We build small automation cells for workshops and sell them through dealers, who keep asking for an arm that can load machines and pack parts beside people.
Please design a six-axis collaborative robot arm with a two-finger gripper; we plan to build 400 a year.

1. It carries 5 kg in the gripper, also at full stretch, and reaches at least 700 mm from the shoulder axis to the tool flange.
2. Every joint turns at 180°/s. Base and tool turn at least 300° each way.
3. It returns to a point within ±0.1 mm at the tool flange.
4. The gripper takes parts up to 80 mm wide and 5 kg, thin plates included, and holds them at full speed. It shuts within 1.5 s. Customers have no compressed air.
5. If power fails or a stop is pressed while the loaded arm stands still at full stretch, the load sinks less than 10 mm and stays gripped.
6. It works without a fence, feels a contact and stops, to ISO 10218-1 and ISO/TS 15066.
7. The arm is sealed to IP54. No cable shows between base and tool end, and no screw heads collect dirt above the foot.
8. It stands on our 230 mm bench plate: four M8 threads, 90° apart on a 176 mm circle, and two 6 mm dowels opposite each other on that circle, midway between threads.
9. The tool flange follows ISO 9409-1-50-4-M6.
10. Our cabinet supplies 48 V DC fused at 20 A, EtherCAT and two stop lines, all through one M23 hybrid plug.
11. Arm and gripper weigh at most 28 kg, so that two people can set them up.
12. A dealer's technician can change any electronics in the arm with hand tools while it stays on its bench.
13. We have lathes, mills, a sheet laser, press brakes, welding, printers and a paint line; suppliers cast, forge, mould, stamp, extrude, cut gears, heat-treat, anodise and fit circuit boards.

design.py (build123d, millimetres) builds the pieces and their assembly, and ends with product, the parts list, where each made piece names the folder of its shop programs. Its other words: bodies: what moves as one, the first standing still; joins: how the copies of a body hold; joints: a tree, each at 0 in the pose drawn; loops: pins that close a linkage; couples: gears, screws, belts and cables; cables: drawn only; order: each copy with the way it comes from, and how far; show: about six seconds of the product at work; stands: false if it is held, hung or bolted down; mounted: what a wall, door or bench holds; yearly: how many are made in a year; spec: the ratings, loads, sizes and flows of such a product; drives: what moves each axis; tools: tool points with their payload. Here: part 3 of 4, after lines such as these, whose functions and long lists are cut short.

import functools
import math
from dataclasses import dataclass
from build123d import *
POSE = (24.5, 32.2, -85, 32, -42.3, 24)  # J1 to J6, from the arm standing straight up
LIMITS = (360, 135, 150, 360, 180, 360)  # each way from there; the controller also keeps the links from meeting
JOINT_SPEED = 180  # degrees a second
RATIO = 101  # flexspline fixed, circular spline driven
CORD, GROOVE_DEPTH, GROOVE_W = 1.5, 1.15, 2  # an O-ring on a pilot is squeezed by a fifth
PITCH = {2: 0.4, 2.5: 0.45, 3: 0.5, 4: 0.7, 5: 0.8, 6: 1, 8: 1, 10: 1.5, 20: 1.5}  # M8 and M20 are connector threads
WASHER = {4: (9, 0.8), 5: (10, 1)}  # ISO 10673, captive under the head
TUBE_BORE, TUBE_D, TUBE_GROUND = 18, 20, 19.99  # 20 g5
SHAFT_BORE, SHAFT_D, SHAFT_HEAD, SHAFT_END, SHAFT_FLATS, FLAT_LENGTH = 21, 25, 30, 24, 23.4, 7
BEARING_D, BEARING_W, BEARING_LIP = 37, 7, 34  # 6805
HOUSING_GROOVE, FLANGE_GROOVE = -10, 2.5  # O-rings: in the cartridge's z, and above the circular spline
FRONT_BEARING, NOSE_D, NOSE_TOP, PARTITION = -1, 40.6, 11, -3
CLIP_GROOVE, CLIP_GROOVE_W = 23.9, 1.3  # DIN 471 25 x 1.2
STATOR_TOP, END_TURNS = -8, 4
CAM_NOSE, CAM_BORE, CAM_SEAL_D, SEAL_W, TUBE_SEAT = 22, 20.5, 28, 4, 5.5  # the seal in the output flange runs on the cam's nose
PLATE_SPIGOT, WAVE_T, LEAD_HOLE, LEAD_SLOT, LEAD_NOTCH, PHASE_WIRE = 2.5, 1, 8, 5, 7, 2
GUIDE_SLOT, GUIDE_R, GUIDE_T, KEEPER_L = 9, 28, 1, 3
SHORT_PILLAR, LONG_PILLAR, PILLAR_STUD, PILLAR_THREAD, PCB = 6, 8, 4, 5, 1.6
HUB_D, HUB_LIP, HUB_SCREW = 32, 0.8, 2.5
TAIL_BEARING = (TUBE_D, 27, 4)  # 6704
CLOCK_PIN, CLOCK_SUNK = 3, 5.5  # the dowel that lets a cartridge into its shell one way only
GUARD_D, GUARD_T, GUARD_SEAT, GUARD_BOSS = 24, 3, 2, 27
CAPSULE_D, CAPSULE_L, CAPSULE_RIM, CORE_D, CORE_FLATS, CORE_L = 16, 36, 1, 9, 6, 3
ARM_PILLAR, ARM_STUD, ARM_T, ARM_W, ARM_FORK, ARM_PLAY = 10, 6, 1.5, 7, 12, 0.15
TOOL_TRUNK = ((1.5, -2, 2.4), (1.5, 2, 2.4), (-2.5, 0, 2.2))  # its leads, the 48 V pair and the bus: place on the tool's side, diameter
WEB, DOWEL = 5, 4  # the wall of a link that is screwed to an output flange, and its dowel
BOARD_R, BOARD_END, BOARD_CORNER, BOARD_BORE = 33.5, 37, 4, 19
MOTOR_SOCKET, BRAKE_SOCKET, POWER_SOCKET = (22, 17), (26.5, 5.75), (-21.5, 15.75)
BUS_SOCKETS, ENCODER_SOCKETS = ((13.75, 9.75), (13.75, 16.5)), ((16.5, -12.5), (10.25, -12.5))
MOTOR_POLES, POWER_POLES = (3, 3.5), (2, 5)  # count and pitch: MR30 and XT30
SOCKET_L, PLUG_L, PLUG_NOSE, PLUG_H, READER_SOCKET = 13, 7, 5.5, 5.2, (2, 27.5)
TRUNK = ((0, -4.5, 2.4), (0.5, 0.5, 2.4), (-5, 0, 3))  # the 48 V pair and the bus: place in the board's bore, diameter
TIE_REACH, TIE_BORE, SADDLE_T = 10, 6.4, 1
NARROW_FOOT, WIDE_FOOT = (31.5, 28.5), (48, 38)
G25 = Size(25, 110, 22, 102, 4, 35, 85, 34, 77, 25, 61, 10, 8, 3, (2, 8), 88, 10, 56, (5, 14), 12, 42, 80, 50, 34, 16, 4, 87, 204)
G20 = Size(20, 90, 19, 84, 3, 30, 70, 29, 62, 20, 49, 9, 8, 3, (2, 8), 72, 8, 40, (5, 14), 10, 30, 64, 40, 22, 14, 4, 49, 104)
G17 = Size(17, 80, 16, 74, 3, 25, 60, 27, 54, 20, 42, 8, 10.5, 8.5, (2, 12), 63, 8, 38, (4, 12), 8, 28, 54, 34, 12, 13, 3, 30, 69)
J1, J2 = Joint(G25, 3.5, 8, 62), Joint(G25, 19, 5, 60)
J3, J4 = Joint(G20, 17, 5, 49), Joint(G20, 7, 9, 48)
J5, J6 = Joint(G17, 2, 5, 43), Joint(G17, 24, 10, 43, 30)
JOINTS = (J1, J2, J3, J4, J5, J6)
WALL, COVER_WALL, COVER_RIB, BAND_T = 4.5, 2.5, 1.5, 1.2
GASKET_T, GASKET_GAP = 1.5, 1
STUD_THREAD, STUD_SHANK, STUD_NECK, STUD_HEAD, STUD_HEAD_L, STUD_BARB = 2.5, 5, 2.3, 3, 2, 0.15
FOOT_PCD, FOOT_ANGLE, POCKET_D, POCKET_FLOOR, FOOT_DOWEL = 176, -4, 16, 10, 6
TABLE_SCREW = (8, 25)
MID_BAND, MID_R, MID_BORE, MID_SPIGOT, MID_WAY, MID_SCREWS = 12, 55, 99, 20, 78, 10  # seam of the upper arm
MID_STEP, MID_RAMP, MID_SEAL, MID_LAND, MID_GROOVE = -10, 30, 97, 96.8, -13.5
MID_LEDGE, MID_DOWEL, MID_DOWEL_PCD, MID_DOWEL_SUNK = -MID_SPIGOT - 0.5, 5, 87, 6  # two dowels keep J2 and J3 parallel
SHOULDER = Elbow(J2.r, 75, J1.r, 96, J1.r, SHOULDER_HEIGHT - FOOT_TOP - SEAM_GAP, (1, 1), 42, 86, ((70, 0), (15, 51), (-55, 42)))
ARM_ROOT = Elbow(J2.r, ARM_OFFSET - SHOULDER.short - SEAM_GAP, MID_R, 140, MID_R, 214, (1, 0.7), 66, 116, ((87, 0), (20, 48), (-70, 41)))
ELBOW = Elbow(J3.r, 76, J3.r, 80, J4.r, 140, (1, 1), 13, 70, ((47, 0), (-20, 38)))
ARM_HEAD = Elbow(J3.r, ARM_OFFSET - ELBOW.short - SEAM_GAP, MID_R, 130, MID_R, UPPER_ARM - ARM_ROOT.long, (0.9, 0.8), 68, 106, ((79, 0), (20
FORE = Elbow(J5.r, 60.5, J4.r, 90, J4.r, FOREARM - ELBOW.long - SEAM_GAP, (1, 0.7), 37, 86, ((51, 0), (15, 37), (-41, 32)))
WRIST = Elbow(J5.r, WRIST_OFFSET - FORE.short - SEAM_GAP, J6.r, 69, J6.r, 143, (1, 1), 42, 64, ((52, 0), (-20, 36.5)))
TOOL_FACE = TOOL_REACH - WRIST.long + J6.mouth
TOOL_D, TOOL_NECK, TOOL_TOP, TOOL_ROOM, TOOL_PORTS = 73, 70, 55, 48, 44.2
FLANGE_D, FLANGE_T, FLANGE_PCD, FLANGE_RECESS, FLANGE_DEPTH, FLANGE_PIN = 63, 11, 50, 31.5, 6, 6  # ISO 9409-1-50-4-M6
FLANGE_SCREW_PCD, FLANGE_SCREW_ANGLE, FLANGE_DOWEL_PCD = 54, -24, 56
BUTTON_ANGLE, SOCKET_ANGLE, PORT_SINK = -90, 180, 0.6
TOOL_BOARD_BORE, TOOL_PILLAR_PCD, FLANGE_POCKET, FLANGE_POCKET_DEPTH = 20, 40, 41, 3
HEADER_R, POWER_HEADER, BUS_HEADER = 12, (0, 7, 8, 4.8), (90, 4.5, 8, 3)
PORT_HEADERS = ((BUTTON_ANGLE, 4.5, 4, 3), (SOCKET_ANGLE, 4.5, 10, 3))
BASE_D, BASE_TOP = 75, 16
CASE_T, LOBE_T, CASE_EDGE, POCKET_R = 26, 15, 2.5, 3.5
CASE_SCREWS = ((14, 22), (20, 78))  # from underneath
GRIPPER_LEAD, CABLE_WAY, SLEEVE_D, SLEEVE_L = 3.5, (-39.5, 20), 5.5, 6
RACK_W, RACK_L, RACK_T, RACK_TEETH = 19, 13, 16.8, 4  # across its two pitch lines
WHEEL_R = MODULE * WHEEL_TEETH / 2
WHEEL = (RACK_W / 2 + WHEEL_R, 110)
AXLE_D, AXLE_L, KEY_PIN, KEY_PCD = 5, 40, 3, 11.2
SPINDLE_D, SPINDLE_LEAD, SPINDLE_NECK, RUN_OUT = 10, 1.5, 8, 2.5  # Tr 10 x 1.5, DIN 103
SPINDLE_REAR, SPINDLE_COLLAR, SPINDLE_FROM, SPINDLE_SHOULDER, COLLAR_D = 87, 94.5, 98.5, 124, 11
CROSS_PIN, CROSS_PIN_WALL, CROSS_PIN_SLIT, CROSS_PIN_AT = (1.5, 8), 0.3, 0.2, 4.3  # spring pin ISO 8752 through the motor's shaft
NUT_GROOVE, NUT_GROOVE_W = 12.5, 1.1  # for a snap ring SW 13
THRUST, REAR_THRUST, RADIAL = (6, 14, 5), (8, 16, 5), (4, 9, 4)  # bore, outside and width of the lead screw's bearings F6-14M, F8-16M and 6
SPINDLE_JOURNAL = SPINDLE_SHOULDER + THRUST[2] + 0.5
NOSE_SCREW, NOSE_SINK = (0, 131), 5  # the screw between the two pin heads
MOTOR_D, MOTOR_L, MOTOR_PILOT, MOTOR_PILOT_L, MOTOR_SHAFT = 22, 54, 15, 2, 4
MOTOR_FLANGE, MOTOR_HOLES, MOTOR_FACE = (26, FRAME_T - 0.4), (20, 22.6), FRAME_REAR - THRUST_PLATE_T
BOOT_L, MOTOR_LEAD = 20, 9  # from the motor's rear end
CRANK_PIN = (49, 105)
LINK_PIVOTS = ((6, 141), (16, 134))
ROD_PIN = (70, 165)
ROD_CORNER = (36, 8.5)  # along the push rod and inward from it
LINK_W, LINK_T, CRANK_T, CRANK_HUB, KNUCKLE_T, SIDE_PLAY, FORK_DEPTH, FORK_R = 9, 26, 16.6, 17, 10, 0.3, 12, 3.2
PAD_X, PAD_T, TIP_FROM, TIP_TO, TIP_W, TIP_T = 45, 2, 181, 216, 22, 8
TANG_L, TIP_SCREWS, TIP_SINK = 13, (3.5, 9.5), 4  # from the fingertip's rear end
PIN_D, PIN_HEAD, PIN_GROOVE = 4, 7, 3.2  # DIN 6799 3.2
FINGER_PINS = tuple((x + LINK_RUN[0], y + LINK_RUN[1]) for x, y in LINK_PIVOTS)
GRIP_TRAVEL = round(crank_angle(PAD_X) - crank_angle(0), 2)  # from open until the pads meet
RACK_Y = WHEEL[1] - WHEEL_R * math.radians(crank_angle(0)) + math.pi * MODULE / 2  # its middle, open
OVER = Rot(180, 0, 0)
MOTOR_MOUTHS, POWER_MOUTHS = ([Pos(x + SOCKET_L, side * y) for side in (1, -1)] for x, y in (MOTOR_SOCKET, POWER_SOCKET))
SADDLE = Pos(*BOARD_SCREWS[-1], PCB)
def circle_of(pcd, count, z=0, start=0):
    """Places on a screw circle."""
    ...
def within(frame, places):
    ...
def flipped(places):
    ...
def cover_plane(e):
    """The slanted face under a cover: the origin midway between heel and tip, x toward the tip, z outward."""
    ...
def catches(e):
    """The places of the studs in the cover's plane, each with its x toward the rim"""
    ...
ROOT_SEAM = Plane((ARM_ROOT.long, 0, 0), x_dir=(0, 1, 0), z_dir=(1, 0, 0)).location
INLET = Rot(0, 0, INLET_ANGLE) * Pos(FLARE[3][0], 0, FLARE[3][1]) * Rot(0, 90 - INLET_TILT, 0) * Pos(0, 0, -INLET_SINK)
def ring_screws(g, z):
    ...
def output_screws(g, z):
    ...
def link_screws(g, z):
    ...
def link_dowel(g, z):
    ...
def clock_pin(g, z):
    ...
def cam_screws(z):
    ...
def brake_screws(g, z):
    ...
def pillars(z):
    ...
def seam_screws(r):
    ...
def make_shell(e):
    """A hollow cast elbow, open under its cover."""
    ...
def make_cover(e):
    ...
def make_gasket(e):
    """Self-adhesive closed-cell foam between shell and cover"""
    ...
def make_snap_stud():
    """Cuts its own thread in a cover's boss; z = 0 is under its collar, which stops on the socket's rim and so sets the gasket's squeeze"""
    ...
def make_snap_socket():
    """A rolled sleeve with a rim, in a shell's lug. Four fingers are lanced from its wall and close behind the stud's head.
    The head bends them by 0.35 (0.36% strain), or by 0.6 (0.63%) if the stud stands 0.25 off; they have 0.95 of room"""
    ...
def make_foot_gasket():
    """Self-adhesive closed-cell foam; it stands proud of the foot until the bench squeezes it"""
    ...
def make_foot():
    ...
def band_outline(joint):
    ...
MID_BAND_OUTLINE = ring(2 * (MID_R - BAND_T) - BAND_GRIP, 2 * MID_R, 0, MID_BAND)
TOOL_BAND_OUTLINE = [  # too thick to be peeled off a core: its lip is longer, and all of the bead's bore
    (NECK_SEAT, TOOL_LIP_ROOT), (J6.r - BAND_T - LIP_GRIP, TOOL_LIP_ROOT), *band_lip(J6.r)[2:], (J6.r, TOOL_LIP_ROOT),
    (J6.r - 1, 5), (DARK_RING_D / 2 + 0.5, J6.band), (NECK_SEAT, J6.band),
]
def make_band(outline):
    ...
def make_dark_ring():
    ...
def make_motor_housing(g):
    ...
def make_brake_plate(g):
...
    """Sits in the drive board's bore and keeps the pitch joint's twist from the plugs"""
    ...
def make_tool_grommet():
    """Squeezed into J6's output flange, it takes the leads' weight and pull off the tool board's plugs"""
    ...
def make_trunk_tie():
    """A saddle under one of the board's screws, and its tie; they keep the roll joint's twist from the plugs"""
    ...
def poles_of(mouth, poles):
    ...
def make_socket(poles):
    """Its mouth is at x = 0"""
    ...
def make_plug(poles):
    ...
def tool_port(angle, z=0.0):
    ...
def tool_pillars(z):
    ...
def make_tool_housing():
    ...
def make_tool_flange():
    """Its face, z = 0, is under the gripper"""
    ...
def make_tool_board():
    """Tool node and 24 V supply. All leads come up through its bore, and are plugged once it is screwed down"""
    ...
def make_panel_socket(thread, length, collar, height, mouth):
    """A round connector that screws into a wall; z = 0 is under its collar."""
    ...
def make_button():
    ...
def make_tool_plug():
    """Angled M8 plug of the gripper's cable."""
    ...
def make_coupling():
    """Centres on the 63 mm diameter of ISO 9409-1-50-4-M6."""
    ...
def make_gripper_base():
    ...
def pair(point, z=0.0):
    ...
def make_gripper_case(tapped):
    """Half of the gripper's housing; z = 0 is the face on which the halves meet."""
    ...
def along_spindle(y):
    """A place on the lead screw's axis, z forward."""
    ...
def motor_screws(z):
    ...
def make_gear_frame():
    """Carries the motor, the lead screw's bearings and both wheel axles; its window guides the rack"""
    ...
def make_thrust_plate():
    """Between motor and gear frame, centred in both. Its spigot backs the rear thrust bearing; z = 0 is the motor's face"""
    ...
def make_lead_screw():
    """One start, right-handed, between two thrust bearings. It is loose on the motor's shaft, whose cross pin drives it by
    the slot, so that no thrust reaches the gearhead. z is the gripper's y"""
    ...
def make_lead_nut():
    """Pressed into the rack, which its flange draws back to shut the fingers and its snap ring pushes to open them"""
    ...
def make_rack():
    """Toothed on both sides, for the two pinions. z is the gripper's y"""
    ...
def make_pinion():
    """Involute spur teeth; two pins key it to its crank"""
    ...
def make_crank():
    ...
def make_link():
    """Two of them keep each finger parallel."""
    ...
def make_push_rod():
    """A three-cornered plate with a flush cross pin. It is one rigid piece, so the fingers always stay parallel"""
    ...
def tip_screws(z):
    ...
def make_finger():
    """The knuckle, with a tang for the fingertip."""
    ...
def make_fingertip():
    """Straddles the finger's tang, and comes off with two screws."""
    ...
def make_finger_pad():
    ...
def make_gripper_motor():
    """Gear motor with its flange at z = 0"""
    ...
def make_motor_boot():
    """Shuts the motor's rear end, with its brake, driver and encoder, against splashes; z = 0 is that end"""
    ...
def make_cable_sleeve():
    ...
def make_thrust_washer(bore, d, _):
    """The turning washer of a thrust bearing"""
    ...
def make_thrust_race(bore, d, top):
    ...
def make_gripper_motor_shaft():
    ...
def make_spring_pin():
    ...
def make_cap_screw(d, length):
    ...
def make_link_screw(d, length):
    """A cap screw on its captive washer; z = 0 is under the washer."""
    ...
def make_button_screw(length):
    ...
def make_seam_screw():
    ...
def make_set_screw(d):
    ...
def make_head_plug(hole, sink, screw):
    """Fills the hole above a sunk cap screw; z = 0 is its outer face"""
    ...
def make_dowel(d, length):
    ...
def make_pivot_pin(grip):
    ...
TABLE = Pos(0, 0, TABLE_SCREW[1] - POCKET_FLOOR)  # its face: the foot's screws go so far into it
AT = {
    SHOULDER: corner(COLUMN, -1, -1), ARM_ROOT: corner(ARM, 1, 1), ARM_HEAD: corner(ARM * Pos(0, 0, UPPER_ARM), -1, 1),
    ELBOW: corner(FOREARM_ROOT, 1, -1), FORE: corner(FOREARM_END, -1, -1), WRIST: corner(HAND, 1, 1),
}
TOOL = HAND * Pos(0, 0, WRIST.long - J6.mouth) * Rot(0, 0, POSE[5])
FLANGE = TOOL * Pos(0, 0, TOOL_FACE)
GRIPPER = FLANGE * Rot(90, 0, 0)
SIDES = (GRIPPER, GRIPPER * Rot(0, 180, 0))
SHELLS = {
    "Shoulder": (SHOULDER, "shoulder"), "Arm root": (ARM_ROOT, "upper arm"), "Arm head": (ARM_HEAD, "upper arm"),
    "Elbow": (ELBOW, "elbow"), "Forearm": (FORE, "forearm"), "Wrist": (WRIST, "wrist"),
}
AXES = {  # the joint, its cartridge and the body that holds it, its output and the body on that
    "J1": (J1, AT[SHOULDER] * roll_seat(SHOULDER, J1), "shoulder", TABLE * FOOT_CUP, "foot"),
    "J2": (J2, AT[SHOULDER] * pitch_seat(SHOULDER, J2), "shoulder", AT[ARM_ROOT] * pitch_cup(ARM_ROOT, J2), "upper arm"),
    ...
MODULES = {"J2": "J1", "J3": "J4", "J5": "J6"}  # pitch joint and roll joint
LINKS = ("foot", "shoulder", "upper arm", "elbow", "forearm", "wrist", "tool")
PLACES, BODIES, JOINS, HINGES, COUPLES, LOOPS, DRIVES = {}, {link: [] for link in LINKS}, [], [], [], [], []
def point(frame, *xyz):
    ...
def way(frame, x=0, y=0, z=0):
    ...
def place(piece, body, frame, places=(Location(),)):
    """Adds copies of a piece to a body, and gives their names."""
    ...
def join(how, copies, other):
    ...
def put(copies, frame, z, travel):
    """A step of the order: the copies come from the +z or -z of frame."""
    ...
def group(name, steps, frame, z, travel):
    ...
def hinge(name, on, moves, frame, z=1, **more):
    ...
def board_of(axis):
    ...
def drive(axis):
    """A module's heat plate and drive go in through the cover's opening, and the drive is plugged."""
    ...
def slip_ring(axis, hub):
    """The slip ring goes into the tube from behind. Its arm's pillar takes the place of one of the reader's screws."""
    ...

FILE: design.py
def cartridge(axis):
    """Builds one joint's cartridge and screws it into its shell."""
    joint, fixed, shell, out, link = AXES[axis]
    g, index, motor = joint.size, JOINTS.index(joint), axis + " rotor"
    sized = lambda piece, body, frame, z=0: place(f"{piece} {g.number}", body, frame * Pos(0, 0, z))
    at = lambda piece, body, frame, z: place(piece, body, frame * Pos(0, 0, z))
    housing, plate = sized("Motor housing", shell, fixed), sized("Brake plate", shell, fixed)
    shaft, flange = sized("Motor shaft", motor, fixed), sized("Output flange", link, out)
    tube = join("glue", sized("Cable tube", link, out), flange)
    stator = join("glue", sized("Stator", shell, fixed, STATOR_TOP), housing) + sized("Winding", shell, fixed, STATOR_TOP)
    rotor = join("glue", sized("Rotor", motor, fixed), shaft)
    front = join("press", at("Bearing inner ring", motor, fixed, FRONT_BEARING), shaft) + join("glue", at("Bearing outer ring", shell, fixed, FRONT_BEARING), housing)
    rear = join("glue", at("Bearing inner ring", motor, fixed, g.plate_z), shaft) + at("Bearing outer ring", shell, fixed, g.plate_z)  # floats on the wave spring
    cam, flexspline = sized("Wave generator", motor, fixed), sized("Flexspline", shell, fixed)
    gear = cam + flexspline + sized("Crossed roller outer ring", shell, fixed) + sized("Crossed roller inner ring", link, out) + sized("Circular spline", link, out)
    far_flat = fixed * Rot(0, 0, 180)  # away from the motor's wires
    motor_hub, motor_set = at("Motor encoder hub", motor, far_flat, g.shaft_z), far_flat * hub_screw(SHAFT_FLATS / 2 + 4, g.shaft_z + MOTOR_SET)
    output_hub, output_set = at("Output encoder hub", link, out, g.tube_z), out * hub_screw(TUBE_GROUND / 2 + 4, g.tube_z + OUTPUT_SET)
    steps = [
        {"put": housing},
        put(sized("Housing O-ring", shell, fixed, HOUSING_GROOVE), fixed, -1, 40),
        *group(axis + " shaft", [{"put": shaft}, put(front, fixed, -1, 95)], fixed, 1, 100),
        put(join("press", at("Shaft seal", shell, fixed, NOSE_TOP - SEAL_W), housing), fixed, 1, 25),
        put(stator + rotor, fixed, -1, 85),
        put(at("Bearing spacer", motor, fixed, g.rear_z), fixed, -1, 40),
        put(plate, fixed, -1, 40),
        put(join("glue", place("Lead guide", shell, fixed) if g.guided else at("Lead bush", shell, fixed * Pos(g.lead_r, 0), g.plate_z), plate), fixed, -1, 35),
        put(at("Wave spring", shell, fixed, g.rear_z - 0.1), fixed, -1, 35),
        put(rear, fixed, -1, 35),
        put(at("Circlip", motor, fixed, g.plate_z - 1.2), fixed, -1, 25),
        put(sized("Brake", shell, fixed, g.brake_z) + sized("Brake disc", motor, fixed, g.brake_z), fixed, -1, 25),
        put(place("Screw M3x25", shell, fixed, brake_screws(g, g.plate_z - 12)), fixed, -1, 35),
        put(gear, fixed, 1, 35),
        put(join("press", sized("Output seal", shell, fixed, g.ring_h - SEAL_W), gear[2:]), fixed, 1, 25),
        put(place("Screw M%gx%d" % g.cam_screw, motor, fixed, cam_screws(g.cam_z + g.cam_web)), fixed, 1, 20),
        *group(axis + " output", [
            {"put": flange},
            put(sized("Flange O-ring", link, out, g.out_z + FLANGE_GROOVE), out, 1, 12),
            put(join("press", place("Cam seal", link, out * Pos(0, 0, g.seal_z + SEAL_W) * OVER), flange), out, -1, 12),
            put(tube, out, -1, 15),
            put(join("press", place("Dowel 4x10", link, out, link_dowel(g, g.flange_z - 5.5)), flange), out, 1, 10),
            put(join("press", at("Tool grommet" if joint == J6 else "Front cable guard", link, out, g.boss_z - GUARD_SEAT), flange), out, 1, 10),
        ], out, 1, 135),
        put(place(f"Screw M{g.screw}x{g.out_screw}", link, out, output_screws(g, g.flange_z - g.screw - 0.3)), out, 1, 35),
        *group(axis + " motor encoder", [
            {"put": motor_hub},
            put(join("glue", at("Motor encoder ring", motor, fixed, g.motor_ring_z), motor_hub), fixed, -1, 8),
            put(join("glue", at("Tail bearing outer ring", motor, fixed, g.tail_z), motor_hub) + at("Tail bearing inner ring", link, out, g.tail_z), fixed, -1, 8),
        ], fixed, -1, 20),
        put(place("Hub set screw", motor, motor_set), motor_set, 1, 8),
        put(place("Long pillar", shell, fixed, pillars(g.brake_z)), fixed, -1, 25),
        put(at("Encoder reader", shell, fixed, g.reader_z), fixed, -1, 20),
        put(place("Board screw", shell, fixed, pillars(g.reader_z)[::2 if joint == J6 else 1]), fixed, -1, 20),
        *group(axis + " output encoder", [
            {"put": output_hub},
            put(join("glue", at("Output encoder ring", link, out, g.output_ring_z), output_hub), out, 1, 8),
        ], out, -1, 12),
        put(place("Hub set screw", link, output_set), output_set, 1, 8),
        *(slip_ring(axis, output_hub) if joint == J6 else [put(join("glue", at("Rear cable guard", link, out, g.tube_z - HUB_LIP), output_hub), out, -1, 8)]),
    ]
    sense = 1 if link == LINKS[index + 1] else -1  # the output carries the next link, or stands on the one before
    angle = POSE[index] * (-1 if joint in (J2, J5) else 1)
    hinge(axis, LINKS[index], LINKS[index + 1], fixed * Pos(0, 0, g.ring_h / 2), sense, range=[-LIMITS[index] - angle, LIMITS[index] - angle])
    hinge(motor, shell, motor, fixed)
    COUPLES.append({"follows": motor, "drive": axis, "ratio": RATIO, "between": cam + (gear[-1:] if sense > 0 else flexspline), "unit": True})
    DRIVES.append({"joint": axis, "by": stator[:1] + rotor, "rated": g.rated, "peak": g.peak, "speed": JOINT_SPEED, "brake": True})
    screws = place(f"Screw M{g.screw}x{g.ring_screw}", shell, fixed, ring_screws(g, g.ring_h))
    dowel = join("press", place("Dowel 3x8", shell, fixed, clock_pin(g, -g.seat_t - CLOCK_SUNK)), [shell.capitalize() + " shell-1"])
    return [put(dowel, fixed, 1, 40), *group(axis + " cartridge", steps, fixed, 1, 125), put(screws, fixed, 1, 45)]


def shell_of(name):
    e, body = SHELLS[name]
    return place(name + " shell", body, AT[e])


def module(name, roll, pitch, axis):
    """A double-joint module, brought onto the link that its first joint stands on."""
    steps = [{"put": shell_of(name)}, *(step for one in sorted((roll, pitch)) for step in cartridge(one))]
    return [*group(name.lower() + " module", steps, AXES[axis][1], -1, 50), link_fixing(axis)]


def link_fixing(axis):
    joint, _, _, out, link = AXES[axis]
    g = joint.size
    return put(place("Screw M%dx%d" % g.link_screw, link, out, link_screws(g, g.flange_z + WEB)), out, 1, 16)


def band(axis, on):
    joint, _, _, out, link = AXES[axis]
    return put(join("glue", place("Seam band " + axis, link, out * Pos(0, 0, joint.mouth)), on), out, -1, 15)


def link_shell(name, axis, *bands):
    shell = shell_of(name)
    return [*group(name.lower() + " link", [{"put": shell}, *(band(b, shell) for b in (axis, *bands))], AXES[axis][3], 1, 45), link_fixing(axis)]


def upper_arm_head():
    seam, shell = AT[ARM_ROOT] * ROOT_SEAM, shell_of("Arm head")
    screws = within(seam, seam_screws(MID_R - BAND_T - 0.32))
    return [
        put(join("press", place("Dowel 5x12", "upper arm", seam, circle_of(MID_DOWEL_PCD, 2, MID_LEDGE - MID_DOWEL_SUNK)), ["Arm root shell-1"]), seam, 1, 30),
        *group("arm head link", [{"put": shell}, band("J3", shell), put(place("Arm O-ring", "upper arm", seam * Pos(0, 0, MID_GROOVE)), seam, -1, 10)], seam, 1, 30),
        *(put(place("Seam screw", "upper arm", screw), screw, 1, 16) for screw in screws),
        {"put": join("press", place("Arm band", "upper arm", seam * Pos(0, 0, -MID_BAND)), ["Arm root shell-1"]), "in_place": "opened"},  # a closed band, stretched over the arm onto the screws
    ]


def cover(name):
    e, body = SHELLS[name]
    seat, shell = AT[e] * cover_plane(e).location, [name + " shell-1"]
    lid = seat * Pos(0, 0, GASKET_GAP)
    sockets, studs = place("Snap socket", body, seat, catches(e)), place("Snap stud", body, lid, flipped(catches(e)))
    JOINS.extend([stud, socket, "snap"] for stud, socket in zip(studs, sockets))
    return [
        put(join("glue", sockets, shell), seat, 1, 90),
        put(join("glue", place(name + " gasket", body, seat), shell), seat, 1, 90),
        *group(name.lower() + " lid", [{"put": place(name + " cover", body, lid)}, put(studs, lid, -1, 10)], seat, 1, 90),
    ]


def tool_end():
    housing, floor = place("Tool housing", "tool", TOOL), G17.flange_z + WEB
    button, socket = TOOL * tool_port(BUTTON_ANGLE), TOOL * tool_port(SOCKET_ANGLE)
    return [
        *group("tool housing", [
            {"put": housing},
            put(join("press", place("Dark ring", "tool", TOOL * Pos(0, 0, J6.mouth + J6.band)), housing), TOOL, -1, 18),
            band("J6", housing),
            put(join("press", place("Dowel 3x10", "tool", TOOL, circle_of(FLANGE_DOWEL_PCD, 1, TOOL_FACE - FLANGE_T - 5, 90)), housing), TOOL, 1, 15),
        ], TOOL, 1, 20),
        link_fixing("J6"),
        put(place("Guiding button", "tool", button), button, 1, 15),
        put(place("Tool socket", "tool", socket), socket, 1, 15),
        put(place("Short pillar", "tool", TOOL, tool_pillars(floor)), TOOL, 1, 25),
        put(place("Tool board", "tool", TOOL * Pos(0, 0, floor + SHORT_PILLAR)), TOOL, 1, 20),
        put(place("Board screw", "tool", TOOL, tool_pillars(floor + SHORT_PILLAR + PCB)), TOOL, 1, 20),
        put(place("Tool flange", "tool", FLANGE), TOOL, 1, 12),
        put(place("Screw M3x12", "tool", FLANGE, circle_of(FLANGE_SCREW_PCD, 4, -5, FLANGE_SCREW_ANGLE)), TOOL, 1, 20),
    ]


def heading(a, b):
    """Lays a bar from a toward b."""
    return Pos(*a) * Rot(0, 0, math.degrees(math.atan2(b[1] - a[1], b[0] - a[0])))


def pivot(piece, body, frame, grip):
    """A pin, its head on the gripper's upper side, and its clip."""
    if Vector(way(frame, z=1)).dot(Vector(way(GRIPPER, z=1))) < 0:
        frame = frame * OVER
    clip = frame * Pos(0, 0, -grip / 2 - 0.75)
    pin = place(piece, body, frame * Pos(0, 0, grip / 2))
    return [put(pin, frame, 1, grip + 5), {"put": place("E-clip", body, clip), "from": way(clip, x=-1), "travel": 3.5}]


def gripper():
    frame, base = place("Gear frame", "tool", GRIPPER), place("Gripper base", "tool", FLANGE)
    crank_at = heading(WHEEL, CRANK_PIN)
    axis, seat, slider = (GRIPPER * along_spindle(y) for y in (0, MOTOR_FACE, RACK_Y))
    cross_pin = seat * hub_screw(-CROSS_PIN[1] / 2, CROSS_PIN_AT)
    spindle, rack = place("Lead screw", "spindle", axis), place("Rack", "rack", slider)
    nut = join("press", place("Lead nut", "rack", slider), rack)
    motor = place("Gripper motor", "tool", seat) + place("Gripper motor shaft", "spindle", seat)
    thrust, collar, bearing = (GRIPPER * along_spindle(y) for y in (SPINDLE_SHOULDER, SPINDLE_COLLAR, SPINDLE_JOURNAL))
    gearbox = [
        {"put": frame},
        put(join("glue", place("Thrust washer", "spindle", thrust), spindle) + join("glue", place("Thrust race", "tool", thrust), frame), seat, -1, 48),
        {"group": "rack", "steps": [{"put": rack}, put(nut, seat, 1, 20), put(place("Nut ring", "rack", slider * Pos(0, 0, -RACK_L / 2) * OVER), seat, -1, 5)]},
        {"put": ["@rack"], "from": way(GRIPPER, x=1), "travel": 40},
        put(spindle, seat, -1, 48),
        put(join("glue", place("Rear thrust washer", "spindle", collar * OVER), spindle) + place("Rear thrust race", "tool", collar * OVER), seat, -1, 12),
        put(place("Thrust plate", "tool", seat), seat, -1, 8),
        *group("gear motor", [{"put": motor}, put(join("press", place("Spring pin", "spindle", cross_pin), motor[1:]), cross_pin, 1, 10)], seat, -1, 15),
        put(place("Screw M2.5x12", "tool", seat, motor_screws(-3)), seat, -1, 15),
        put(join("glue", place("Spindle bearing inner ring", "spindle", bearing), spindle) + place("Spindle bearing outer ring", "tool", bearing), seat, 1, 8),  # floats in the frame
        put(join("press", place("Motor boot", "tool", seat * Pos(0, 0, -MOTOR_L)), motor), seat, -1, BOOT_L + 2),
    ]
    feed = -math.radians(WHEEL_R)  # of the rack, for a degree of the cranks
    hinge("spindle", "tool", "spindle", bearing)
    hinge("rack", "tool", "rack", slider, type="slide", range=[feed * GRIP_TRAVEL, 0])
    fingers, inner_links = [], []
    for side, n in zip(SIDES, "AB"):
        hub, crank, rod, finger = side * crank_at, "crank " + n, "rod " + n, "finger " + n
        arm, wheel = place("Crank", crank, hub), place("Pinion", crank, hub)
        gearbox += [
            {"group": "wheel " + n, "steps": [
                {"put": arm},
                {"put": wheel, "from": way(hub, x=-1), "travel": 25},
                put(join("press", place("Dowel 3x16", crank, hub, circle_of(KEY_PCD, 2, -8)), arm), hub, 1, 20),
            ]},
            {"put": ["@wheel " + n], "from": way(side, x=1), "travel": 25},
            put(join("press", place("Wheel axle", "tool", hub * Pos(0, 0, -AXLE_L / 2)), frame), hub, 1, 40),
        ]
        name = "grip" if n == "A" else crank
        hinge(name, "tool", crank, hub, range=[0, GRIP_TRAVEL])
        if n == "A":
            COUPLES.append({"follows": "rack", "drive": name, "ratio": feed, "between": rack + wheel})
            COUPLES.append({"follows": "spindle", "drive": "rack", "ratio": -360 / SPINDLE_LEAD, "between": spindle + nut})
        else:
            COUPLES.append({"follows": name, "drive": "rack", "ratio": 1 / feed, "between": wheel + rack})
        tip, plate = place("Fingertip", finger, side), side * heading(CRANK_PIN, ROD_PIN)
        pad, pusher = side * Pos(PAD_X, (TIP_FROM + TIP_TO) / 2, 0) * Rot(0, 90, 0), place("Push rod", rod, plate)
        links = (f"inner link {n}", f"outer link {n}")
        inner, outer = (side * heading(start, end) for start, end in zip(LINK_PIVOTS, FINGER_PINS))
        for link, bar in zip(links, (inner, outer)):
            hinge(link, "tool", link, bar)
        inner_links += [
            put(join("press", place("Dowel 4x40", "tool", inner * Pos(0, 0, -AXLE_L / 2)), ["Upper case-1"]), GRIPPER, -1, 30),
            put(place("Finger link", links[0], inner), GRIPPER, -1, 40),
        ]
        fingers += [
            {"put": place("Finger link", links[1], outer), "from": way(outer, x=1), "travel": 30},
            *pivot("Long pin", "tool", outer, 2 * CASE_T),
            {"group": finger, "steps": [
                {"put": place("Finger", finger, side)},
                {"put": tip, "from": way(side, y=1), "travel": 20},
                put(place("Screw M2.5x16", finger, side, tip_screws(TIP_SINK - TIP_W / 2)), side, -1, 25),
                put(join("press", place("Head plug M2.5", finger, side, tip_screws(-TIP_W / 2)), tip), side, -1, 5),
                put(join("glue", place("Finger pad", finger, pad), tip), pad, -1, 5),
            ]},
            {"put": ["@" + finger], "from": way(side, y=1), "travel": 25},
            {"group": rod, "steps": [{"put": pusher}, put(join("press", place("Dowel 4x26", rod, plate * Pos(*ROD_CORNER, -LINK_T / 2)), pusher), side, 1, 30)]},
            {"put": ["@" + rod], "from": way(side, x=1), "travel": 20},
        ]
        for link, start, end in zip(links, LINK_PIVOTS, FINGER_PINS):
            fingers += pivot("Short pin", link, side * heading(end, start), LINK_T)
        fingers += pivot("Short pin", rod, side * heading(CRANK_PIN, ROD_PIN), LINK_T) + pivot("Short pin", rod, side * heading(ROD_PIN, CRANK_PIN), LINK_T)
        hinge(rod, crank, rod, side * Pos(*CRANK_PIN))
        hinge(finger, links[0], finger, side * Pos(*FINGER_PINS[0]))
        for other, pin in ((links[1], FINGER_PINS[1]), (rod, ROD_PIN)):
            LOOPS.append({"between": [other, finger], "at": point(side * Pos(*pin)), "axis": way(side, z=1)})
    # 1 N m from the gear motor, 44:1 at 32%: 7 N m on each crank. The case-hardened teeth then bear 670 N, with 250 MPa at
    # the root and 950 on the flank. Before the pins' friction a finger presses with 215 N when open, 118 N at a gap of 54
    # and 72 N when shut; it shuts in 1 s. Without power the motor's brake keeps the grip.
    # The screw's 1330 N go into the frame either way: shutting by the F6-14M (2.2 kN static), opening by the nut's ring,
    # the collar, the F8-16M (3 kN) and the thrust plate, whose four screws take 330 N each.
    DRIVES.append({"joint": "grip", "by": motor, "rated": 14, "peak": 15, "speed": 42, "brake": True})
    (rear, front), port = CASE_SCREWS, TOOL * tool_port(SOCKET_ANGLE)
    return [
        put(place("Gripper coupling", "tool", FLANGE), FLANGE, 1, 10),
        *group("gripper base", [{"put": base}, put(join("press", place("Dowel 6x16", "tool", FLANGE, circle_of(FLANGE_PCD, 1, -5)), base), FLANGE, -1, 10)], FLANGE, 1, 15),
        put(place("Screw M6x16", "tool", FLANGE, circle_of(FLANGE_PCD, 4, BASE_TOP - 8, 45)), FLANGE, 1, 30),
        *group("gripper body", [
            {"put": place("Upper case", "tool", SIDES[0])},
            *group("gearbox", gearbox, GRIPPER, -1, 25),
            put(place("Screw M3x12", "tool", GRIPPER * Pos(*NOSE_SCREW, CASE_T - NOSE_SINK)), GRIPPER, 1, 20),
            put(join("press", place("Head plug M3", "tool", GRIPPER * Pos(*NOSE_SCREW, CASE_T)), ["Upper case-1"]), GRIPPER, 1, 5),
            *inner_links,
        ], GRIPPER, 1, 35),
        put(join("clamp", place("Cable sleeve", "tool", GRIPPER * Pos(CABLE_WAY[0], 0) * along_spindle(CABLE_WAY[1])), ["Upper case-1"]), SIDES[1], 1, 30),
        put(place("Lower case", "tool", SIDES[1]), SIDES[1], 1, 30),
        put(place("Screw M4x35", "tool", SIDES[1], pair(rear, CASE_T - 8.5)) + place("Screw M4x25", "tool", SIDES[1], pair(front, CASE_T - 8.5)), SIDES[1], 1, 45),
        put(join("press", place("Head plug M4", "tool", SIDES[1], pair(rear, CASE_T) + pair(front, CASE_T)), ["Lower case-1"]), SIDES[1], 1, 10),
        *fingers,
        put(join("press", place("Tool plug", "tool", port), ["Tool socket-1"]), port, 1, 10),  # pushed in and held by its coupling nut
    ]


# Every screw and pillar in metal goes in with thread locker. The connectors, the button, the screws of the tool flange and
# of the output flanges, the tool flange's seat, each cam's seat and the two faces of each gear take sealant. "glue" on a round
# metal seat is retaining compound. The gears, the rack, the lead screw and the bands' lips are greased; the heat plates' feet
# take heat-sink paste.
ORDER = [
    {"put": place("Foot", "foot", TABLE)},
    put(join("glue", place("Foot gasket", "foot", TABLE), ["Foot-1"]), TABLE, -1, 20),
    put(place("Base connector", "foot", TABLE * INLET), INLET, 1, 20),
    band("J1", ["Foot-1"]),
    *module("Shoulder", "J1", "J2", "J1"),
    *link_shell("Arm root", "J2"),
    *upper_arm_head(),
    *module("Elbow", "J4", "J3", "J3"),
    *link_shell("Forearm", "J4", "J5"),
    *module("Wrist", "J6", "J5", "J5"),
    *tool_end(),
    *(step for axis in MODULES for step in drive(axis)),
    *(step for name in SHELLS for step in cover(name)),
    *gripper(),
    *({"put": place("Screw M8x25", "foot", TABLE * screw), "path": [[0, 0, 60], list(Vector(way(screw, x=1)) * 250)]} for screw in circle_of(FOOT_PCD, 4, POCKET_FLOOR, FOOT_ANGLE)),
]
TABLE_SCREWS = [copy for copy in BODIES["foot"] if copy.startswith("Screw M8")]

# ================================================================ harness
BRAKE_LEAD, ENCODER_LEAD, TOOL_LEAD = 2, 2.4, 0.8
# The tool socket's eight poles: RS-485 A and B, two inputs, 24 V, two outputs, 0 V.
TOOL_CORES = ("white", "brown", "green", "yellow", "red", "grey", "blue", "black")
LOOSE_BEND = 20  # the greatest radius, in diameters
MOTOR_ENTRY = MOTOR_FACE - MOTOR_L + MOTOR_LEAD
PLUGGED, BUS_PLUGGED = PCB + 3, PCB + 7.3  # where a lead ends in an upright SH plug, and in a GH plug
TOOL_BOARD_TOP = G17.flange_z + WEB + SHORT_PILLAR + PCB
CABLES = []


def on(body, frame, *corners):
    return [(body, (frame * Pos(*corner)).position) for corner in corners]


def cable(d, colour, *stretches):
    """Lays a cable along corners, each rounded as widely as the straights beside it allow."""
    bodies, corners = zip(*(corner for stretch in stretches for corner in stretch))
    runs = [b - a for a, b in zip(corners, corners[1:])]
    turns = [0, *(math.tan(math.radians(a.get_angle(b)) / 2) for a, b in zip(runs, runs[1:])), 0]
    through = [(bodies[0], corners[0], runs[0])]
    for k in range(1, len(runs)):
        radius = min(LOOSE_BEND * d, *(runs[n].length / (turns[n] + turns[n + 1] + 0.02) for n in (k - 1, k)))
        a, b, back = runs[k - 1].normalized(), runs[k].normalized(), radius * turns[k]
        middle = (bodies[k], corners[k] + (b - a) * back / 2 / (1 + 1 / math.hypot(1, turns[k])), a + b)
        through += [(bodies[k], corners[k] - a * back, a), middle, (bodies[k], corners[k] + b * back, b)] if back > 0.5 else [middle]
    through.append((bodies[-1], corners[-1], runs[-1]))
    CABLES.append({"d": d, "finish": colour + " plastic", "through": [[body, point(Pos(at)), way(Location(), *ahead)] for body, at, ahead in through]})


def unclocked(axis):
    joint, fixed, *_ = AXES[axis]
    return fixed * Rot(0, 0, -joint.clock)


def in_tube(axis, x, y, past):
    """From the tail of a joint through its tube, where the cable twists, to a corner past the output flange."""
    joint, fixed, shell, _, link = AXES[axis]
    return on(shell, fixed, (x, y, joint.size.tube_z + 8)) + on(link, fixed, (x, y, joint.size.boss_z - 10), (x, y, joint.size.flange_z + past))


def joint_leads(pitch):
    """Motor, brake and encoder of both joints of a module, each to its plug on the drive."""
    roll, body, board = MODULES[pitch], AXES[pitch][2], board_of(pitch)
    g, top = AXES[pitch][0].size, PCB + PLUG_H / 2
    (bx, by), (rx, ry), (pitch_input, roll_input), edge = BRAKE_SOCKET, READER_SOCKET, ENCODER_SOCKETS, BOARD_END + 4
    winding, tail = STATOR_TOP - g.stack - END_TURNS, lambda axis, *corners: on(body, AXES[axis][1], *corners)
    for k, colour in enumerate(("brown", "black", "grey")):
        y, x = (PHASE_WIRE + 0.1) * (1 - k), GUIDE_R + GUIDE_T + PHASE_WIRE / 2 + 0.1 if g.guided else g.lead_r - 0.5
        near, far = (board * poles_of(mouth, MOTOR_POLES)[k] for mouth in MOTOR_MOUTHS)
        if g.guided:  # the pitch joint's wires leave the guide by its side, the roll joint's at its end
            knee = GUIDE_KNEE + 0.5
            start, end, straight = [(x + knee - winding, y, winding), (x, y, knee), (x, y, knee - 3)], [(x, y, GUIDE_END), (x, y, GUIDE_END - 4)], 4
        else:
            start, end, straight = [(x, y, winding)], [(x, y, g.reader_z - 3 + y)], 9 - 2 * k
        cable(PHASE_WIRE, colour, tail(pitch, *start, (x, y, g.brake_z), (x, y, g.brake_z - 7)), on(body, near, (PLUG_L + 8, 0, -11), (PLUG_L + 8, 0, top), (PLUG_L, 0, top)))
        cable(PHASE_WIRE, colour, tail(roll, *start, (x, y, g.brake_z), *end), on(body, far, (PLUG_L + straight, 0, top), (PLUG_L, 0, top)))
    cable(BRAKE_LEAD, "blue", tail(pitch, (25, -12, g.brake_z), (25, -12, g.brake_z - 11)), on(body, board, (edge, 7, -9), (edge, 7, 12), (bx, by, 12), (bx, by, PLUGGED)))
    cable(BRAKE_LEAD, "blue", on(body, unclocked(roll), (g.lead_r + 4, 6, g.brake_z), (g.lead_r + 4, 6, g.reader_z)), on(body, board, (bx, -by, 13), (bx, -by, PLUGGED)))
    cable(ENCODER_LEAD, "white", tail(pitch, (rx + 2.25, ry + 2.5, g.reader_z - 1.7)), on(body, board, (19, -ry - 2.5, -8.7), (27, -12, -8.7), (edge, -9, -8.7), (edge, -9, 13), (*pitch_input, 13), (*pitch_input, PLUGGED)))
    cable(ENCODER_LEAD, "white", tail(roll, (rx, ry, g.reader_z - 3), (rx, ry, g.reader_z - 13)), on(body, board, (edge + 3, -25, 10), (*roll_input, 18), (*roll_input, PLUGGED)))


def trunk(k, colour):
    """One wire of the chain from the base to the tool: k is 0 and 1 for the 48 V pair, 2 for the bus with the stop lines.
    The chain has three lengths and the slip ring's two leads; the plugs at their ends pass the tubes and the boards' bores."""
    x, y, d = TRUNK[k]
    u, v = ((1.5, 1.25), (1.5, -1.25), (4.5, 0))[k]  # its place in a roll joint's tube
    tx, ty, _ = (SADDLE * Pos(TIE_REACH + (1.4 if k == 2 else -1.3), -v)).position  # and in the tie

    def from_drive(pitch, outward):
        if k == 2:
            socket = BUS_SOCKETS[outward]
            corners = [(*socket, BUS_PLUGGED), (*socket, 18.5), (tx, ty, 18.5) if outward else (x, y, 18.5)]
        else:
            px, py, pz = (poles_of(POWER_MOUTHS[outward], POWER_POLES)[k] * Pos(PLUG_L, 0, PCB + PLUG_H / 2)).position
            onward = [(4.5 - k / 2, py, pz), (9.5 - k, ty - 1, 6), (tx, ty, 11.5)] if outward else [(4.5 + k, py, pz), (8, py - 6, 12 + 2 * k), (x, y, 12 + 2 * k)]
            corners = [(px, py, pz), *onward]
        return on(AXES[pitch][2], board_of(pitch), *corners)

    def through_tie(pitch, off_axis):
        _, fixed, body, *_ = AXES[MODULES[pitch]]
        level = (board_of(pitch).inverse() * fixed).position.Z + off_axis
        return from_drive(pitch, True) + on(body, board_of(pitch), (tx, ty, PCB + SADDLE_T), (tx, ty, level))

    def to_roll(pitch, past):
        return through_tie(pitch, u) + in_tube(MODULES[pitch], u, v, past)

    def to_pitch(pitch, past):
        return from_drive(pitch, False) + in_tube(pitch, x, -y, past)

    cable(d, colour, to_roll("J2", 60 - 5 * k), on("foot", TABLE * INLET, (5 * (1 - k), 0, -30), (5 * (1 - k), 0, -12)))
    root, head = (to_pitch(pitch, 55 + 5 * k) for pitch in ("J2", "J3"))
    cable(d, colour, root, on("upper arm", AT[ARM_ROOT], (ARM_ROOT.long, -20 - 5 * k, 0)), head[::-1])
    cable(d, colour, to_roll("J3", 60 - 10 * k), to_pitch("J5", 20 + 8 * k)[::-1])
    angle, _, _, height = BUS_HEADER if k == 2 else POWER_HEADER
    (*spot, lead), seat, level = TOOL_TRUNK[k], G17.tube_z - HUB_LIP, TOOL_BOARD_TOP + height / 2
    across, on_core = (Rot(0, 0, -angle) * Pos(*spot)).position.Y, u - 2.7
    cable(lead, colour, through_tie("J5", on_core), on("wrist", unclocked("J6"), (on_core, v, seat - CAPSULE_RIM - CORE_L)))
    cable(lead, colour, on("tool", TOOL, (*spot, seat + CAPSULE_L), (*spot, G17.boss_z + 1), (*spot, level)), on("tool", TOOL * Rot(0, 0, angle), (HEADER_R, across, level)))


def port_leads(header, colours):
    """From the back of the button or the tool socket, under the tool board and round the edge of its bore."""
    angle, _, _, height = header
    back, turning, top = TOOL_D / 2 - PORT_SINK - 10, TOOL_BOARD_BORE / 2 - 2, TOOL_BOARD_TOP + height / 2
    for k, colour in enumerate(colours):
        y = (TOOL_LEAD + 0.05) * (k - (len(colours) - 1) / 2)
        cable(TOOL_LEAD, colour, on("tool", TOOL * Rot(0, 0, angle), (back, y, TOOL_PORTS), (turning, y, TOOL_PORTS), (turning, y, top), (HEADER_R, y, top)))


for pitch_axis in MODULES:
    joint_leads(pitch_axis)
for wire in enumerate(("red", "black", "green")):
    trunk(*wire)
for port in zip(PORT_HEADERS, (("red", "black"), TOOL_CORES)):
    port_leads(*port)
cable(GRIPPER_LEAD, "black", on("tool", TOOL * tool_port(SOCKET_ANGLE), (-21, 0, 5.5), (-24, 0, 5.5)), on("tool", GRIPPER, (CABLE_WAY[0], BASE_TOP - 2), (CABLE_WAY[0], CABLE_WAY[1] + SLEEVE_L / 2), (CABLE_WAY[0], MOTOR_ENTRY), (-MOTOR_D / 2, MOTOR_ENTRY)))


def copies(piece, shape):
    return [where * shape for where in PLACES[piece]]


if __name__ == "__main__":
    assembly = Compound(children=[
        *copies("Foot", make_foot()),  # Foot
        *copies("Foot gasket", make_foot_gasket()),  # Foot gasket
        *copies("Shoulder shell", make_shell(SHOULDER)),  # Shoulder shell
        *copies("Shoulder cover", make_cover(SHOULDER)),  # Shoulder cover
        *copies("Shoulder gasket", make_gasket(SHOULDER)),  # Shoulder gasket
        *copies("Arm root shell", make_shell(ARM_ROOT)),  # Arm root shell
        *copies("Arm root cover", make_cover(ARM_ROOT)),  # Arm root cover
        *copies("Arm root gasket", make_gasket(ARM_ROOT)),  # Arm root gasket
        *copies("Arm head shell", make_shell(ARM_HEAD)),  # Arm head shell
        *copies("Arm head cover", make_cover(ARM_HEAD)),  # Arm head cover
        *copies("Arm head gasket", make_gasket(ARM_HEAD)),  # Arm head gasket
        *copies("Elbow shell", make_shell(ELBOW)),  # Elbow shell
        *copies("Elbow cover", make_cover(ELBOW)),  # Elbow cover
        *copies("Elbow gasket", make_gasket(ELBOW)),  # Elbow gasket
        *copies("Forearm shell", make_shell(FORE)),  # Forearm shell
        *copies("Forearm cover", make_cover(FORE)),  # Forearm cover
        *copies("Forearm gasket", make_gasket(FORE)),  # Forearm gasket
        *copies("Wrist shell", make_shell(WRIST)),  # Wrist shell
        *copies("Wrist cover", make_cover(WRIST)),  # Wrist cover
        *copies("Wrist gasket", make_gasket(WRIST)),  # Wrist gasket
        *copies("Seam band J1", make_band(band_outline(J1))),  # Seam band J1
        *copies("Seam band J2", make_band(band_outline(J2))),  # Seam band J2
        *copies("Seam band J3", make_band(band_outline(J3))),  # Seam band J3
        *copies("Seam band J4", make_band(band_outline(J4))),  # Seam band J4
        *copies("Seam band J5", make_band(band_outline(J5))),  # Seam band J5
        *copies("Seam band J6", make_band(TOOL_BAND_OUTLINE)),  # Seam band J6
        *copies("Arm band", make_band(MID_BAND_OUTLINE)),  # Arm band
        *copies("Arm O-ring", make_o_ring(MID_SEAL)),  # Arm O-ring
        *copies("Dark ring", make_dark_ring()),  # Dark ring
        *copies("Snap stud", make_snap_stud()),  # Snap stud
        *copies("Snap socket", make_snap_socket()),  # Snap socket
        *copies("Motor housing 25", make_motor_housing(G25)),  # Motor housing 25
        *copies("Brake plate 25", make_brake_plate(G25)),  # Brake plate 25
        *copies("Motor shaft 25", make_motor_shaft(G25)),  # Motor shaft 25
        *copies("Output flange 25", make_output_flange(G25)),  # Output flange 25
        *copies("Cable tube 25", make_cable_tube(G25)),  # Cable tube 25
        *copies("Flexspline 25", make_flexspline(G25)),  # Flexspline 25
        *copies("Crossed roller outer ring 25", make_roller_outer_ring(G25)),  # Crossed roller outer ring 25
        *copies("Crossed roller inner ring 25", make_roller_inner_ring(G25)),  # Crossed roller inner ring 25
        *copies("Circular spline 25", make_circular_spline(G25)),  # Circular spline 25
        *copies("Wave generator 25", make_wave_generator(G25)),  # Wave generator 25
        *copies("Stator 25", make_stator_core(G25)),  # Stator 25
        *copies("Winding 25", make_stator_winding(G25)),  # Winding 25
        *copies("Rotor 25", make_rotor(G25)),  # Rotor 25
        *copies("Brake 25", make_brake(G25)),  # Brake 25
        *copies("Brake disc 25", make_brake_disc()),  # Brake disc 25
        *copies("Output seal 25", make_lip_seal(G25.out_d, G25.out_d + 8, SEAL_W)),  # Output seal 25
        *copies("Housing O-ring 25", make_o_ring(G25.body_d)),  # Housing O-ring 25
        *copies("Flange O-ring 25", make_o_ring(G25.flange_d)),  # Flange O-ring 25
        *copies("Motor housing 20", make_motor_housing(G20)),  # Motor housing 20
        *copies("Brake plate 20", make_brake_plate(G20)),  # Brake plate 20
        *copies("Motor shaft 20", make_motor_shaft(G20)),  # Motor shaft 20
        *copies("Output flange 20", make_output_flange(G20)),  # Output flange 20
        *copies("Cable tube 20", make_cable_tube(G20)),  # Cable tube 20
        *copies("Flexspline 20", make_flexspline(G20)),  # Flexspline 20
        *copies("Crossed roller outer ring 20", make_roller_outer_ring(G20)),  # Crossed roller outer ring 20
        *copies("Crossed roller inner ring 20", make_roller_inner_ring(G20)),  # Crossed roller inner ring 20
        *copies("Circular spline 20", make_circular_spline(G20)),  # Circular spline 20
        *copies("Wave generator 20", make_wave_generator(G20)),  # Wave generator 20
        *copies("Stator 20", make_stator_core(G20)),  # Stator 20
        *copies("Winding 20", make_stator_winding(G20)),  # Winding 20
        *copies("Rotor 20", make_rotor(G20)),  # Rotor 20
        *copies("Brake 20", make_brake(G20)),  # Brake 20
        *copies("Brake disc 20", make_brake_disc()),  # Brake disc 20
        *copies("Output seal 20", make_lip_seal(G20.out_d, G20.out_d + 8, SEAL_W)),  # Output seal 20
        *copies("Housing O-ring 20", make_o_ring(G20.body_d)),  # Housing O-ring 20
        *copies("Flange O-ring 20", make_o_ring(G20.flange_d)),  # Flange O-ring 20
        *copies("Motor housing 17", make_motor_housing(G17)),  # Motor housing 17
        *copies("Brake plate 17", make_brake_plate(G17)),  # Brake plate 17
        *copies("Motor shaft 17", make_motor_shaft(G17)),  # Motor shaft 17
        *copies("Output flange 17", make_output_flange(G17)),  # Output flange 17
        *copies("Cable tube 17", make_cable_tube(G17)),  # Cable tube 17
        *copies("Flexspline 17", make_flexspline(G17)),  # Flexspline 17
        *copies("Crossed roller outer ring 17", make_roller_outer_ring(G17)),  # Crossed roller outer ring 17
        *copies("Crossed roller inner ring 17", make_roller_inner_ring(G17)),  # Crossed roller inner ring 17
        *copies("Circular spline 17", make_circular_spline(G17)),  # Circular spline 17
        *copies("Wave generator 17", make_wave_generator(G17)),  # Wave generator 17
        *copies("Stator 17", make_stator_core(G17)),  # Stator 17
        *copies("Winding 17", make_stator_winding(G17)),  # Winding 17
        *copies("Rotor 17", make_rotor(G17)),  # Rotor 17
        *copies("Brake 17", make_brake(G17)),  # Brake 17
        *copies("Brake disc 17", make_brake_disc()),  # Brake disc 17
        *copies("Output seal 17", make_lip_seal(G17.out_d, G17.out_d + 8, SEAL_W)),  # Output seal 17
        *copies("Housing O-ring 17", make_o_ring(G17.body_d)),  # Housing O-ring 17
        *copies("Flange O-ring 17", make_o_ring(G17.flange_d)),  # Flange O-ring 17
        *copies("Bearing inner ring", make_bearing_inner(SHAFT_D, BEARING_D, BEARING_W)),  # Bearing inner ring
        *copies("Bearing outer ring", make_bearing_outer(SHAFT_D, BEARING_D, BEARING_W)),  # Bearing outer ring
        *copies("Shaft seal", make_lip_seal(SHAFT_HEAD, BEARING_D, SEAL_W)),  # Shaft seal
        *copies("Cam seal", make_lip_seal(CAM_NOSE, CAM_SEAL_D, SEAL_W)),  # Cam seal
        *copies("Wave spring", make_wave_spring()),  # Wave spring
        *copies("Circlip", make_clip(CLIP_GROOVE, 28.6, 1.2, 3)),  # Circlip
        *copies("Bearing spacer", make_bearing_spacer()),  # Bearing spacer
        *copies("Tail bearing inner ring", make_bearing_inner(*TAIL_BEARING)),  # Tail bearing inner ring
        *copies("Tail bearing outer ring", make_bearing_outer(*TAIL_BEARING)),  # Tail bearing outer ring
        *copies("Motor encoder hub", make_motor_hub()),  # Motor encoder hub
        *copies("Output encoder hub", make_output_hub()),  # Output encoder hub
        *copies("Hub set screw", make_set_screw(HUB_SCREW)),  # Hub set screw
        *copies("Lead bush", make_lead_bush()),  # Lead bush
        *copies("Lead guide", make_lead_guide()),  # Lead guide
        *copies("Slip ring case", make_slip_ring_case()),  # Slip ring case
        *copies("Slip ring core", make_slip_ring_core()),  # Slip ring core
        *copies("Torque arm", make_torque_arm()),  # Torque arm
        *copies("Torque arm pillar", make_pillar(ARM_PILLAR, ARM_STUD)),  # Torque arm pillar
        *copies("Tool grommet", make_tool_grommet()),  # Tool grommet
        *copies("Front cable guard", make_front_guard()),  # Front cable guard
        *copies("Rear cable guard", make_rear_guard()),  # Rear cable guard
        *copies("Motor encoder ring", make_encoder_ring()),  # Motor encoder ring
        *copies("Output encoder ring", make_encoder_ring()),  # Output encoder ring
        *copies("Encoder reader", make_encoder_reader()),  # Encoder reader
        *copies("Short pillar", make_pillar(SHORT_PILLAR)),  # Short pillar
        *copies("Long pillar", make_pillar(LONG_PILLAR)),  # Long pillar
        *copies("Drive board", make_drive_board()),  # Drive board
        *copies("Power socket", make_socket(POWER_POLES)),  # Power socket
        *copies("Shoulder heat plate", make_heat_plate(WIDE_FOOT)),  # Shoulder heat plate
        *copies("Heat plate", make_heat_plate(NARROW_FOOT)),  # Heat plate
        *copies("Gap pad", make_gap_pad()),  # Gap pad
        *copies("Heat plate screw", make_button_screw(10)),  # Heat plate screw
        *copies("Trunk grommet", make_trunk_grommet()),  # Trunk grommet
        *copies("Trunk tie", make_trunk_tie()),  # Trunk tie
        *copies("Power plug", make_plug(POWER_POLES)),  # Power plug
        *copies("Motor socket", make_socket(MOTOR_POLES)),  # Motor socket
        *copies("Motor plug", make_plug(MOTOR_POLES)),  # Motor plug
        *copies("Base connector", make_panel_socket(20, 12, 25, 14, 19)),  # Base connector
        *copies("Tool housing", make_tool_housing()),  # Tool housing
        *copies("Tool flange", make_tool_flange()),  # Tool flange
        *copies("Tool board", make_tool_board()),  # Tool board
        *copies("Tool socket", make_panel_socket(8, 10, 10, 1.5, 6)),  # Tool socket
        *copies("Guiding button", make_button()),  # Guiding button
        *copies("Tool plug", make_tool_plug()),  # Tool plug
        *copies("Gripper coupling", make_coupling()),  # Gripper coupling
        *copies("Gripper base", make_gripper_base()),  # Gripper base
        *copies("Upper case", make_gripper_case(tapped=True)),  # Upper case
        *copies("Lower case", make_gripper_case(tapped=False)),  # Lower case
        *copies("Gear frame", make_gear_frame()),  # Gear frame
        *copies("Gripper motor", make_gripper_motor()),  # Gripper motor
        *copies("Gripper motor shaft", make_gripper_motor_shaft()),  # Gripper motor shaft
        *copies("Lead screw", make_lead_screw()),  # Lead screw
        *copies("Lead nut", make_lead_nut()),  # Lead nut
        *copies("Rack", make_rack()),  # Rack
        *copies("Pinion", make_pinion()),  # Pinion
        *copies("Spindle bearing inner ring", make_bearing_inner(*RADIAL)),  # Spindle bearing inner ring
        *copies("Spindle bearing outer ring", make_bearing_outer(*RADIAL)),  # Spindle bearing outer ring
        *copies("Thrust washer", make_thrust_washer(*THRUST)),  # Thrust washer
        *copies("Thrust race", make_thrust_race(*THRUST)),  # Thrust race
        *copies("Rear thrust washer", make_thrust_washer(*REAR_THRUST)),  # Rear thrust washer
        *copies("Rear thrust race", make_thrust_race(*REAR_THRUST)),  # Rear thrust race
        *copies("Thrust plate", make_thrust_plate()),  # Thrust plate
        *copies("Nut ring", make_clip(NUT_GROOVE, 15.1, 1, 2)),  # Nut ring
        *copies("Motor boot", make_motor_boot()),  # Motor boot
        *copies("Cable sleeve", make_cable_sleeve()),  # Cable sleeve
        *copies("Wheel axle", make_dowel(AXLE_D, AXLE_L)),  # Wheel axle
        *copies("Crank", make_crank()),  # Crank
        *copies("Push rod", make_push_rod()),  # Push rod
        *copies("Finger link", make_link()),  # Finger link
        *copies("Finger", make_finger()),  # Finger
        *copies("Fingertip", make_fingertip()),  # Fingertip
        *copies("Finger pad", make_finger_pad()),  # Finger pad
        *copies("Long pin", make_pivot_pin(2 * CASE_T)),  # Long pin
        *copies("Short pin", make_pivot_pin(LINK_T)),  # Short pin
        *copies("E-clip", make_clip(PIN_GROOVE, 7, 0.6, 2.7)),  # E-clip
        *copies("Head plug M2.5", make_head_plug(4.8, TIP_SINK, 2.5)),  # Head plug M2.5
        *copies("Head plug M3", make_head_plug(6, NOSE_SINK, 3)),  # Head plug M3
        *copies("Head plug M4", make_head_plug(7.5, 8.5, 4)),  # Head plug M4
        *copies("Board screw", make_button_screw(6)),  # Board screw
        *copies("Seam screw", make_seam_screw()),  # Seam screw
        *copies("Screw M2x8", make_cap_screw(2, 8)),  # Screw M2x8
        *copies("Screw M2x12", make_cap_screw(2, 12)),  # Screw M2x12
        *copies("Screw M2.5x12", make_cap_screw(2.5, 12)),  # Screw M2.5x12
        *copies("Screw M2.5x16", make_cap_screw(2.5, 16)),  # Screw M2.5x16
        *copies("Screw M3x12", make_cap_screw(3, 12)),  # Screw M3x12
        *copies("Screw M3x20", make_cap_screw(3, 20)),  # Screw M3x20
        *copies("Screw M3x25", make_cap_screw(3, 25)),  # Screw M3x25
        *copies("Screw M3x30", make_cap_screw(3, 30)),  # Screw M3x30
        *copies("Screw M4x12", make_link_screw(4, 12)),  # Screw M4x12
        *copies("Screw M4x25", make_cap_screw(4, 25)),  # Screw M4x25
        *copies("Screw M4x35", make_cap_screw(4, 35)),  # Screw M4x35
        *copies("Screw M5x14", make_link_screw(5, 14)),  # Screw M5x14
        *copies("Screw M6x16", make_cap_screw(6, 16)),  # Screw M6x16
        *copies("Screw M8x25", make_cap_screw(*TABLE_SCREW)),  # Screw M8x25
        *copies("Spring pin", make_spring_pin()),  # Spring pin
        *copies("Dowel 3x8", make_dowel(3, 8)),  # Dowel 3x8
        *copies("Dowel 3x10", make_dowel(3, 10)),  # Dowel 3x10
        *copies("Dowel 3x16", make_dowel(3, 16)),  # Dowel 3x16
        *copies("Dowel 4x10", make_dowel(4, 10)),  # Dowel 4x10
        *copies("Dowel 4x26", make_dowel(PIN_D, LINK_T)),  # Dowel 4x26
        *copies("Dowel 4x40", make_dowel(PIN_D, AXLE_L)),  # Dowel 4x40
        *copies("Dowel 5x12", make_dowel(5, 12)),  # Dowel 5x12
        *copies("Dowel 6x16", make_dowel(6, 16)),  # Dowel 6x16
    ])


# ================================================================ the product
def made(piece, material, finish, **more):
    return {piece: {"folder": piece.lower().replace(" ", "_"), "material": material, "finish": finish, **more}}


def bought(name, finish, material, grams, **more):
    return {"bought": name, "finish": finish, "material": material, "grams": grams, **more}


def threads(male, d, length, places):
    return [{"male": male, "d": d, "pitch": PITCH[d], "from": point(p), "to": point(p, 0, 0, -length)} for p in places]


def pillar(h, stud=PILLAR_STUD):
    return bought(f"hexagon spacer M3 x {h}, male-female", "brass", "brass C360", round(0.15 * h, 1), threads=threads(True, 3, stud, [Location()]) + threads(False, 3, PILLAR_THREAD, [Pos(0, 0, h)]))


def link_screw(d, length):
    name = f"socket cap screw M{d}x{length}, 12.9, with captive washer, ISO 10644"
    return bought(name, "blackened steel", "alloy steel 42CrMo4", round(0.011 * d**2 * length, 1), threads=threads(True, d, length - WASHER[d][1], [Location()]))


def o_ring(bore):
    return {"bought": f"ORING {ring_bore(bore)}x{CORD}"}


def sized_pieces(g, motor, brake, grams):
    n, steel = g.number, "bearing steel 100Cr6"
    gear = f"strain wave reducer, hollow hat type, size {n}, 100:1, with crossed-roller bearing"
    brake = f"spring-applied brake {g.body_d - 1} x {g.brake_h}, 48 V 10 W, {brake}"
    motor = f"frameless motor {g.stator_d} x {g.stack}, 10 poles, 48 V, {motor}"
    return {
        **made(f"Motor housing {n}", BAR_ALLOY, "aluminium"), **made(f"Brake plate {n}", BAR_ALLOY, "aluminium"),
        **made(f"Motor shaft {n}", "steel C45", "blackened steel"), **made(f"Output flange {n}", "aluminium 7075-T6", "aluminium"),
        **made(f"Cable tube {n}", "stainless steel 304", "stainless steel"),
        f"Flexspline {n}": bought(gear, "steel", "alloy steel 42CrMo4", grams[0]),
        f"Crossed roller outer ring {n}": bought(gear, "steel", steel, grams[1]),
        f"Crossed roller inner ring {n}": bought(gear, "steel", steel, grams[2], threads=threads(False, g.screw, 10, output_screws(g, g.spline_z))),
        f"Circular spline {n}": bought(gear, "steel", "ductile iron", grams[3]),
        f"Wave generator {n}": bought(gear, "steel", steel, grams[4]),
        f"Stator {n}": bought(motor, "dark grey paint", "electrical steel M270-35A", grams[5]),
        f"Winding {n}": bought(motor, "copper", "copper", grams[6]),
        f"Rotor {n}": bought(motor, "steel", "steel C45", grams[7]),
        f"Brake {n}": bought(brake, "zinc steel", "mild steel S235", grams[8], threads=threads(False, 3, 5, pillars(0))),
        f"Brake disc {n}": bought(brake, "blackened steel", "steel C45", 15),
        f"Output seal {n}": bought(f"lip seal {g.out_d} x {g.out_d + 8} x 4", "black rubber", "rubber NBR", 4),
        f"Housing O-ring {n}": o_ring(g.body_d),
        f"Flange O-ring {n}": o_ring(g.flange_d),
    }


WHITE, BLUE_GREY, BLACK = "#e9e6e8 paint", "#4a5d6b plastic", "#202326 anodised"
CAST_ALLOY, BAR_ALLOY, GEAR_STEEL = "aluminium A356", "aluminium 6061-T6", "case-hardening steel 16MnCr5"  # the castings are in temper T6
GEAR_MOTOR = "gear motor 22 mm, 24 V 36 W, 320 rpm idle, 1 N m at 160 rpm, with spring-applied brake, encoder and RS-485 driver"
THIN_BEARING = "ball bearing 6704 ZZ, 20 x 27 x 4"
THRUST_BEARING = "thrust ball bearing F6-14M, 6 x 14 x 5"
REAR_THRUST_BEARING = "thrust ball bearing F8-16M, 8 x 16 x 5"
SLIP_RING = "capsule slip ring 16 x 36 with potted leads, 48 V, 24 gold rings of 2 A, four of them for 100 Mbit Ethernet"
PIECES = {
    **made("Foot", CAST_ALLOY, WHITE), **made("Foot gasket", "foam", "grey rubber"),
    **{k: v for name in SHELLS for k, v in {**made(name + " shell", CAST_ALLOY, WHITE), **made(name + " cover", "PC-ABS", BLUE_GREY), **made(name + " gasket", "foam", "grey rubber")}.items()},
    **{k: v for name in ("Arm band", *("Seam band " + axis for axis in AXES)) for k, v in made(name, "silicone", "#ffffff plastic").items()},
    "Snap stud": bought("snap stud 3 mm with a self-tapping shank, hardened", "zinc steel", "steel C45", 0.5, threads=[{"male": True, "d": STUD_THREAD, "pitch": -0.9, "from": [0, 0, 0], "to": [0, 0, -STUD_SHANK]}]),
    "Snap socket": bought("tubular spring clip 5 x 6.5 for a 3 mm snap stud, 0.25 float, 5 N on, 35 N off", "blackened steel", "spring steel", 0.2, flexible=True),
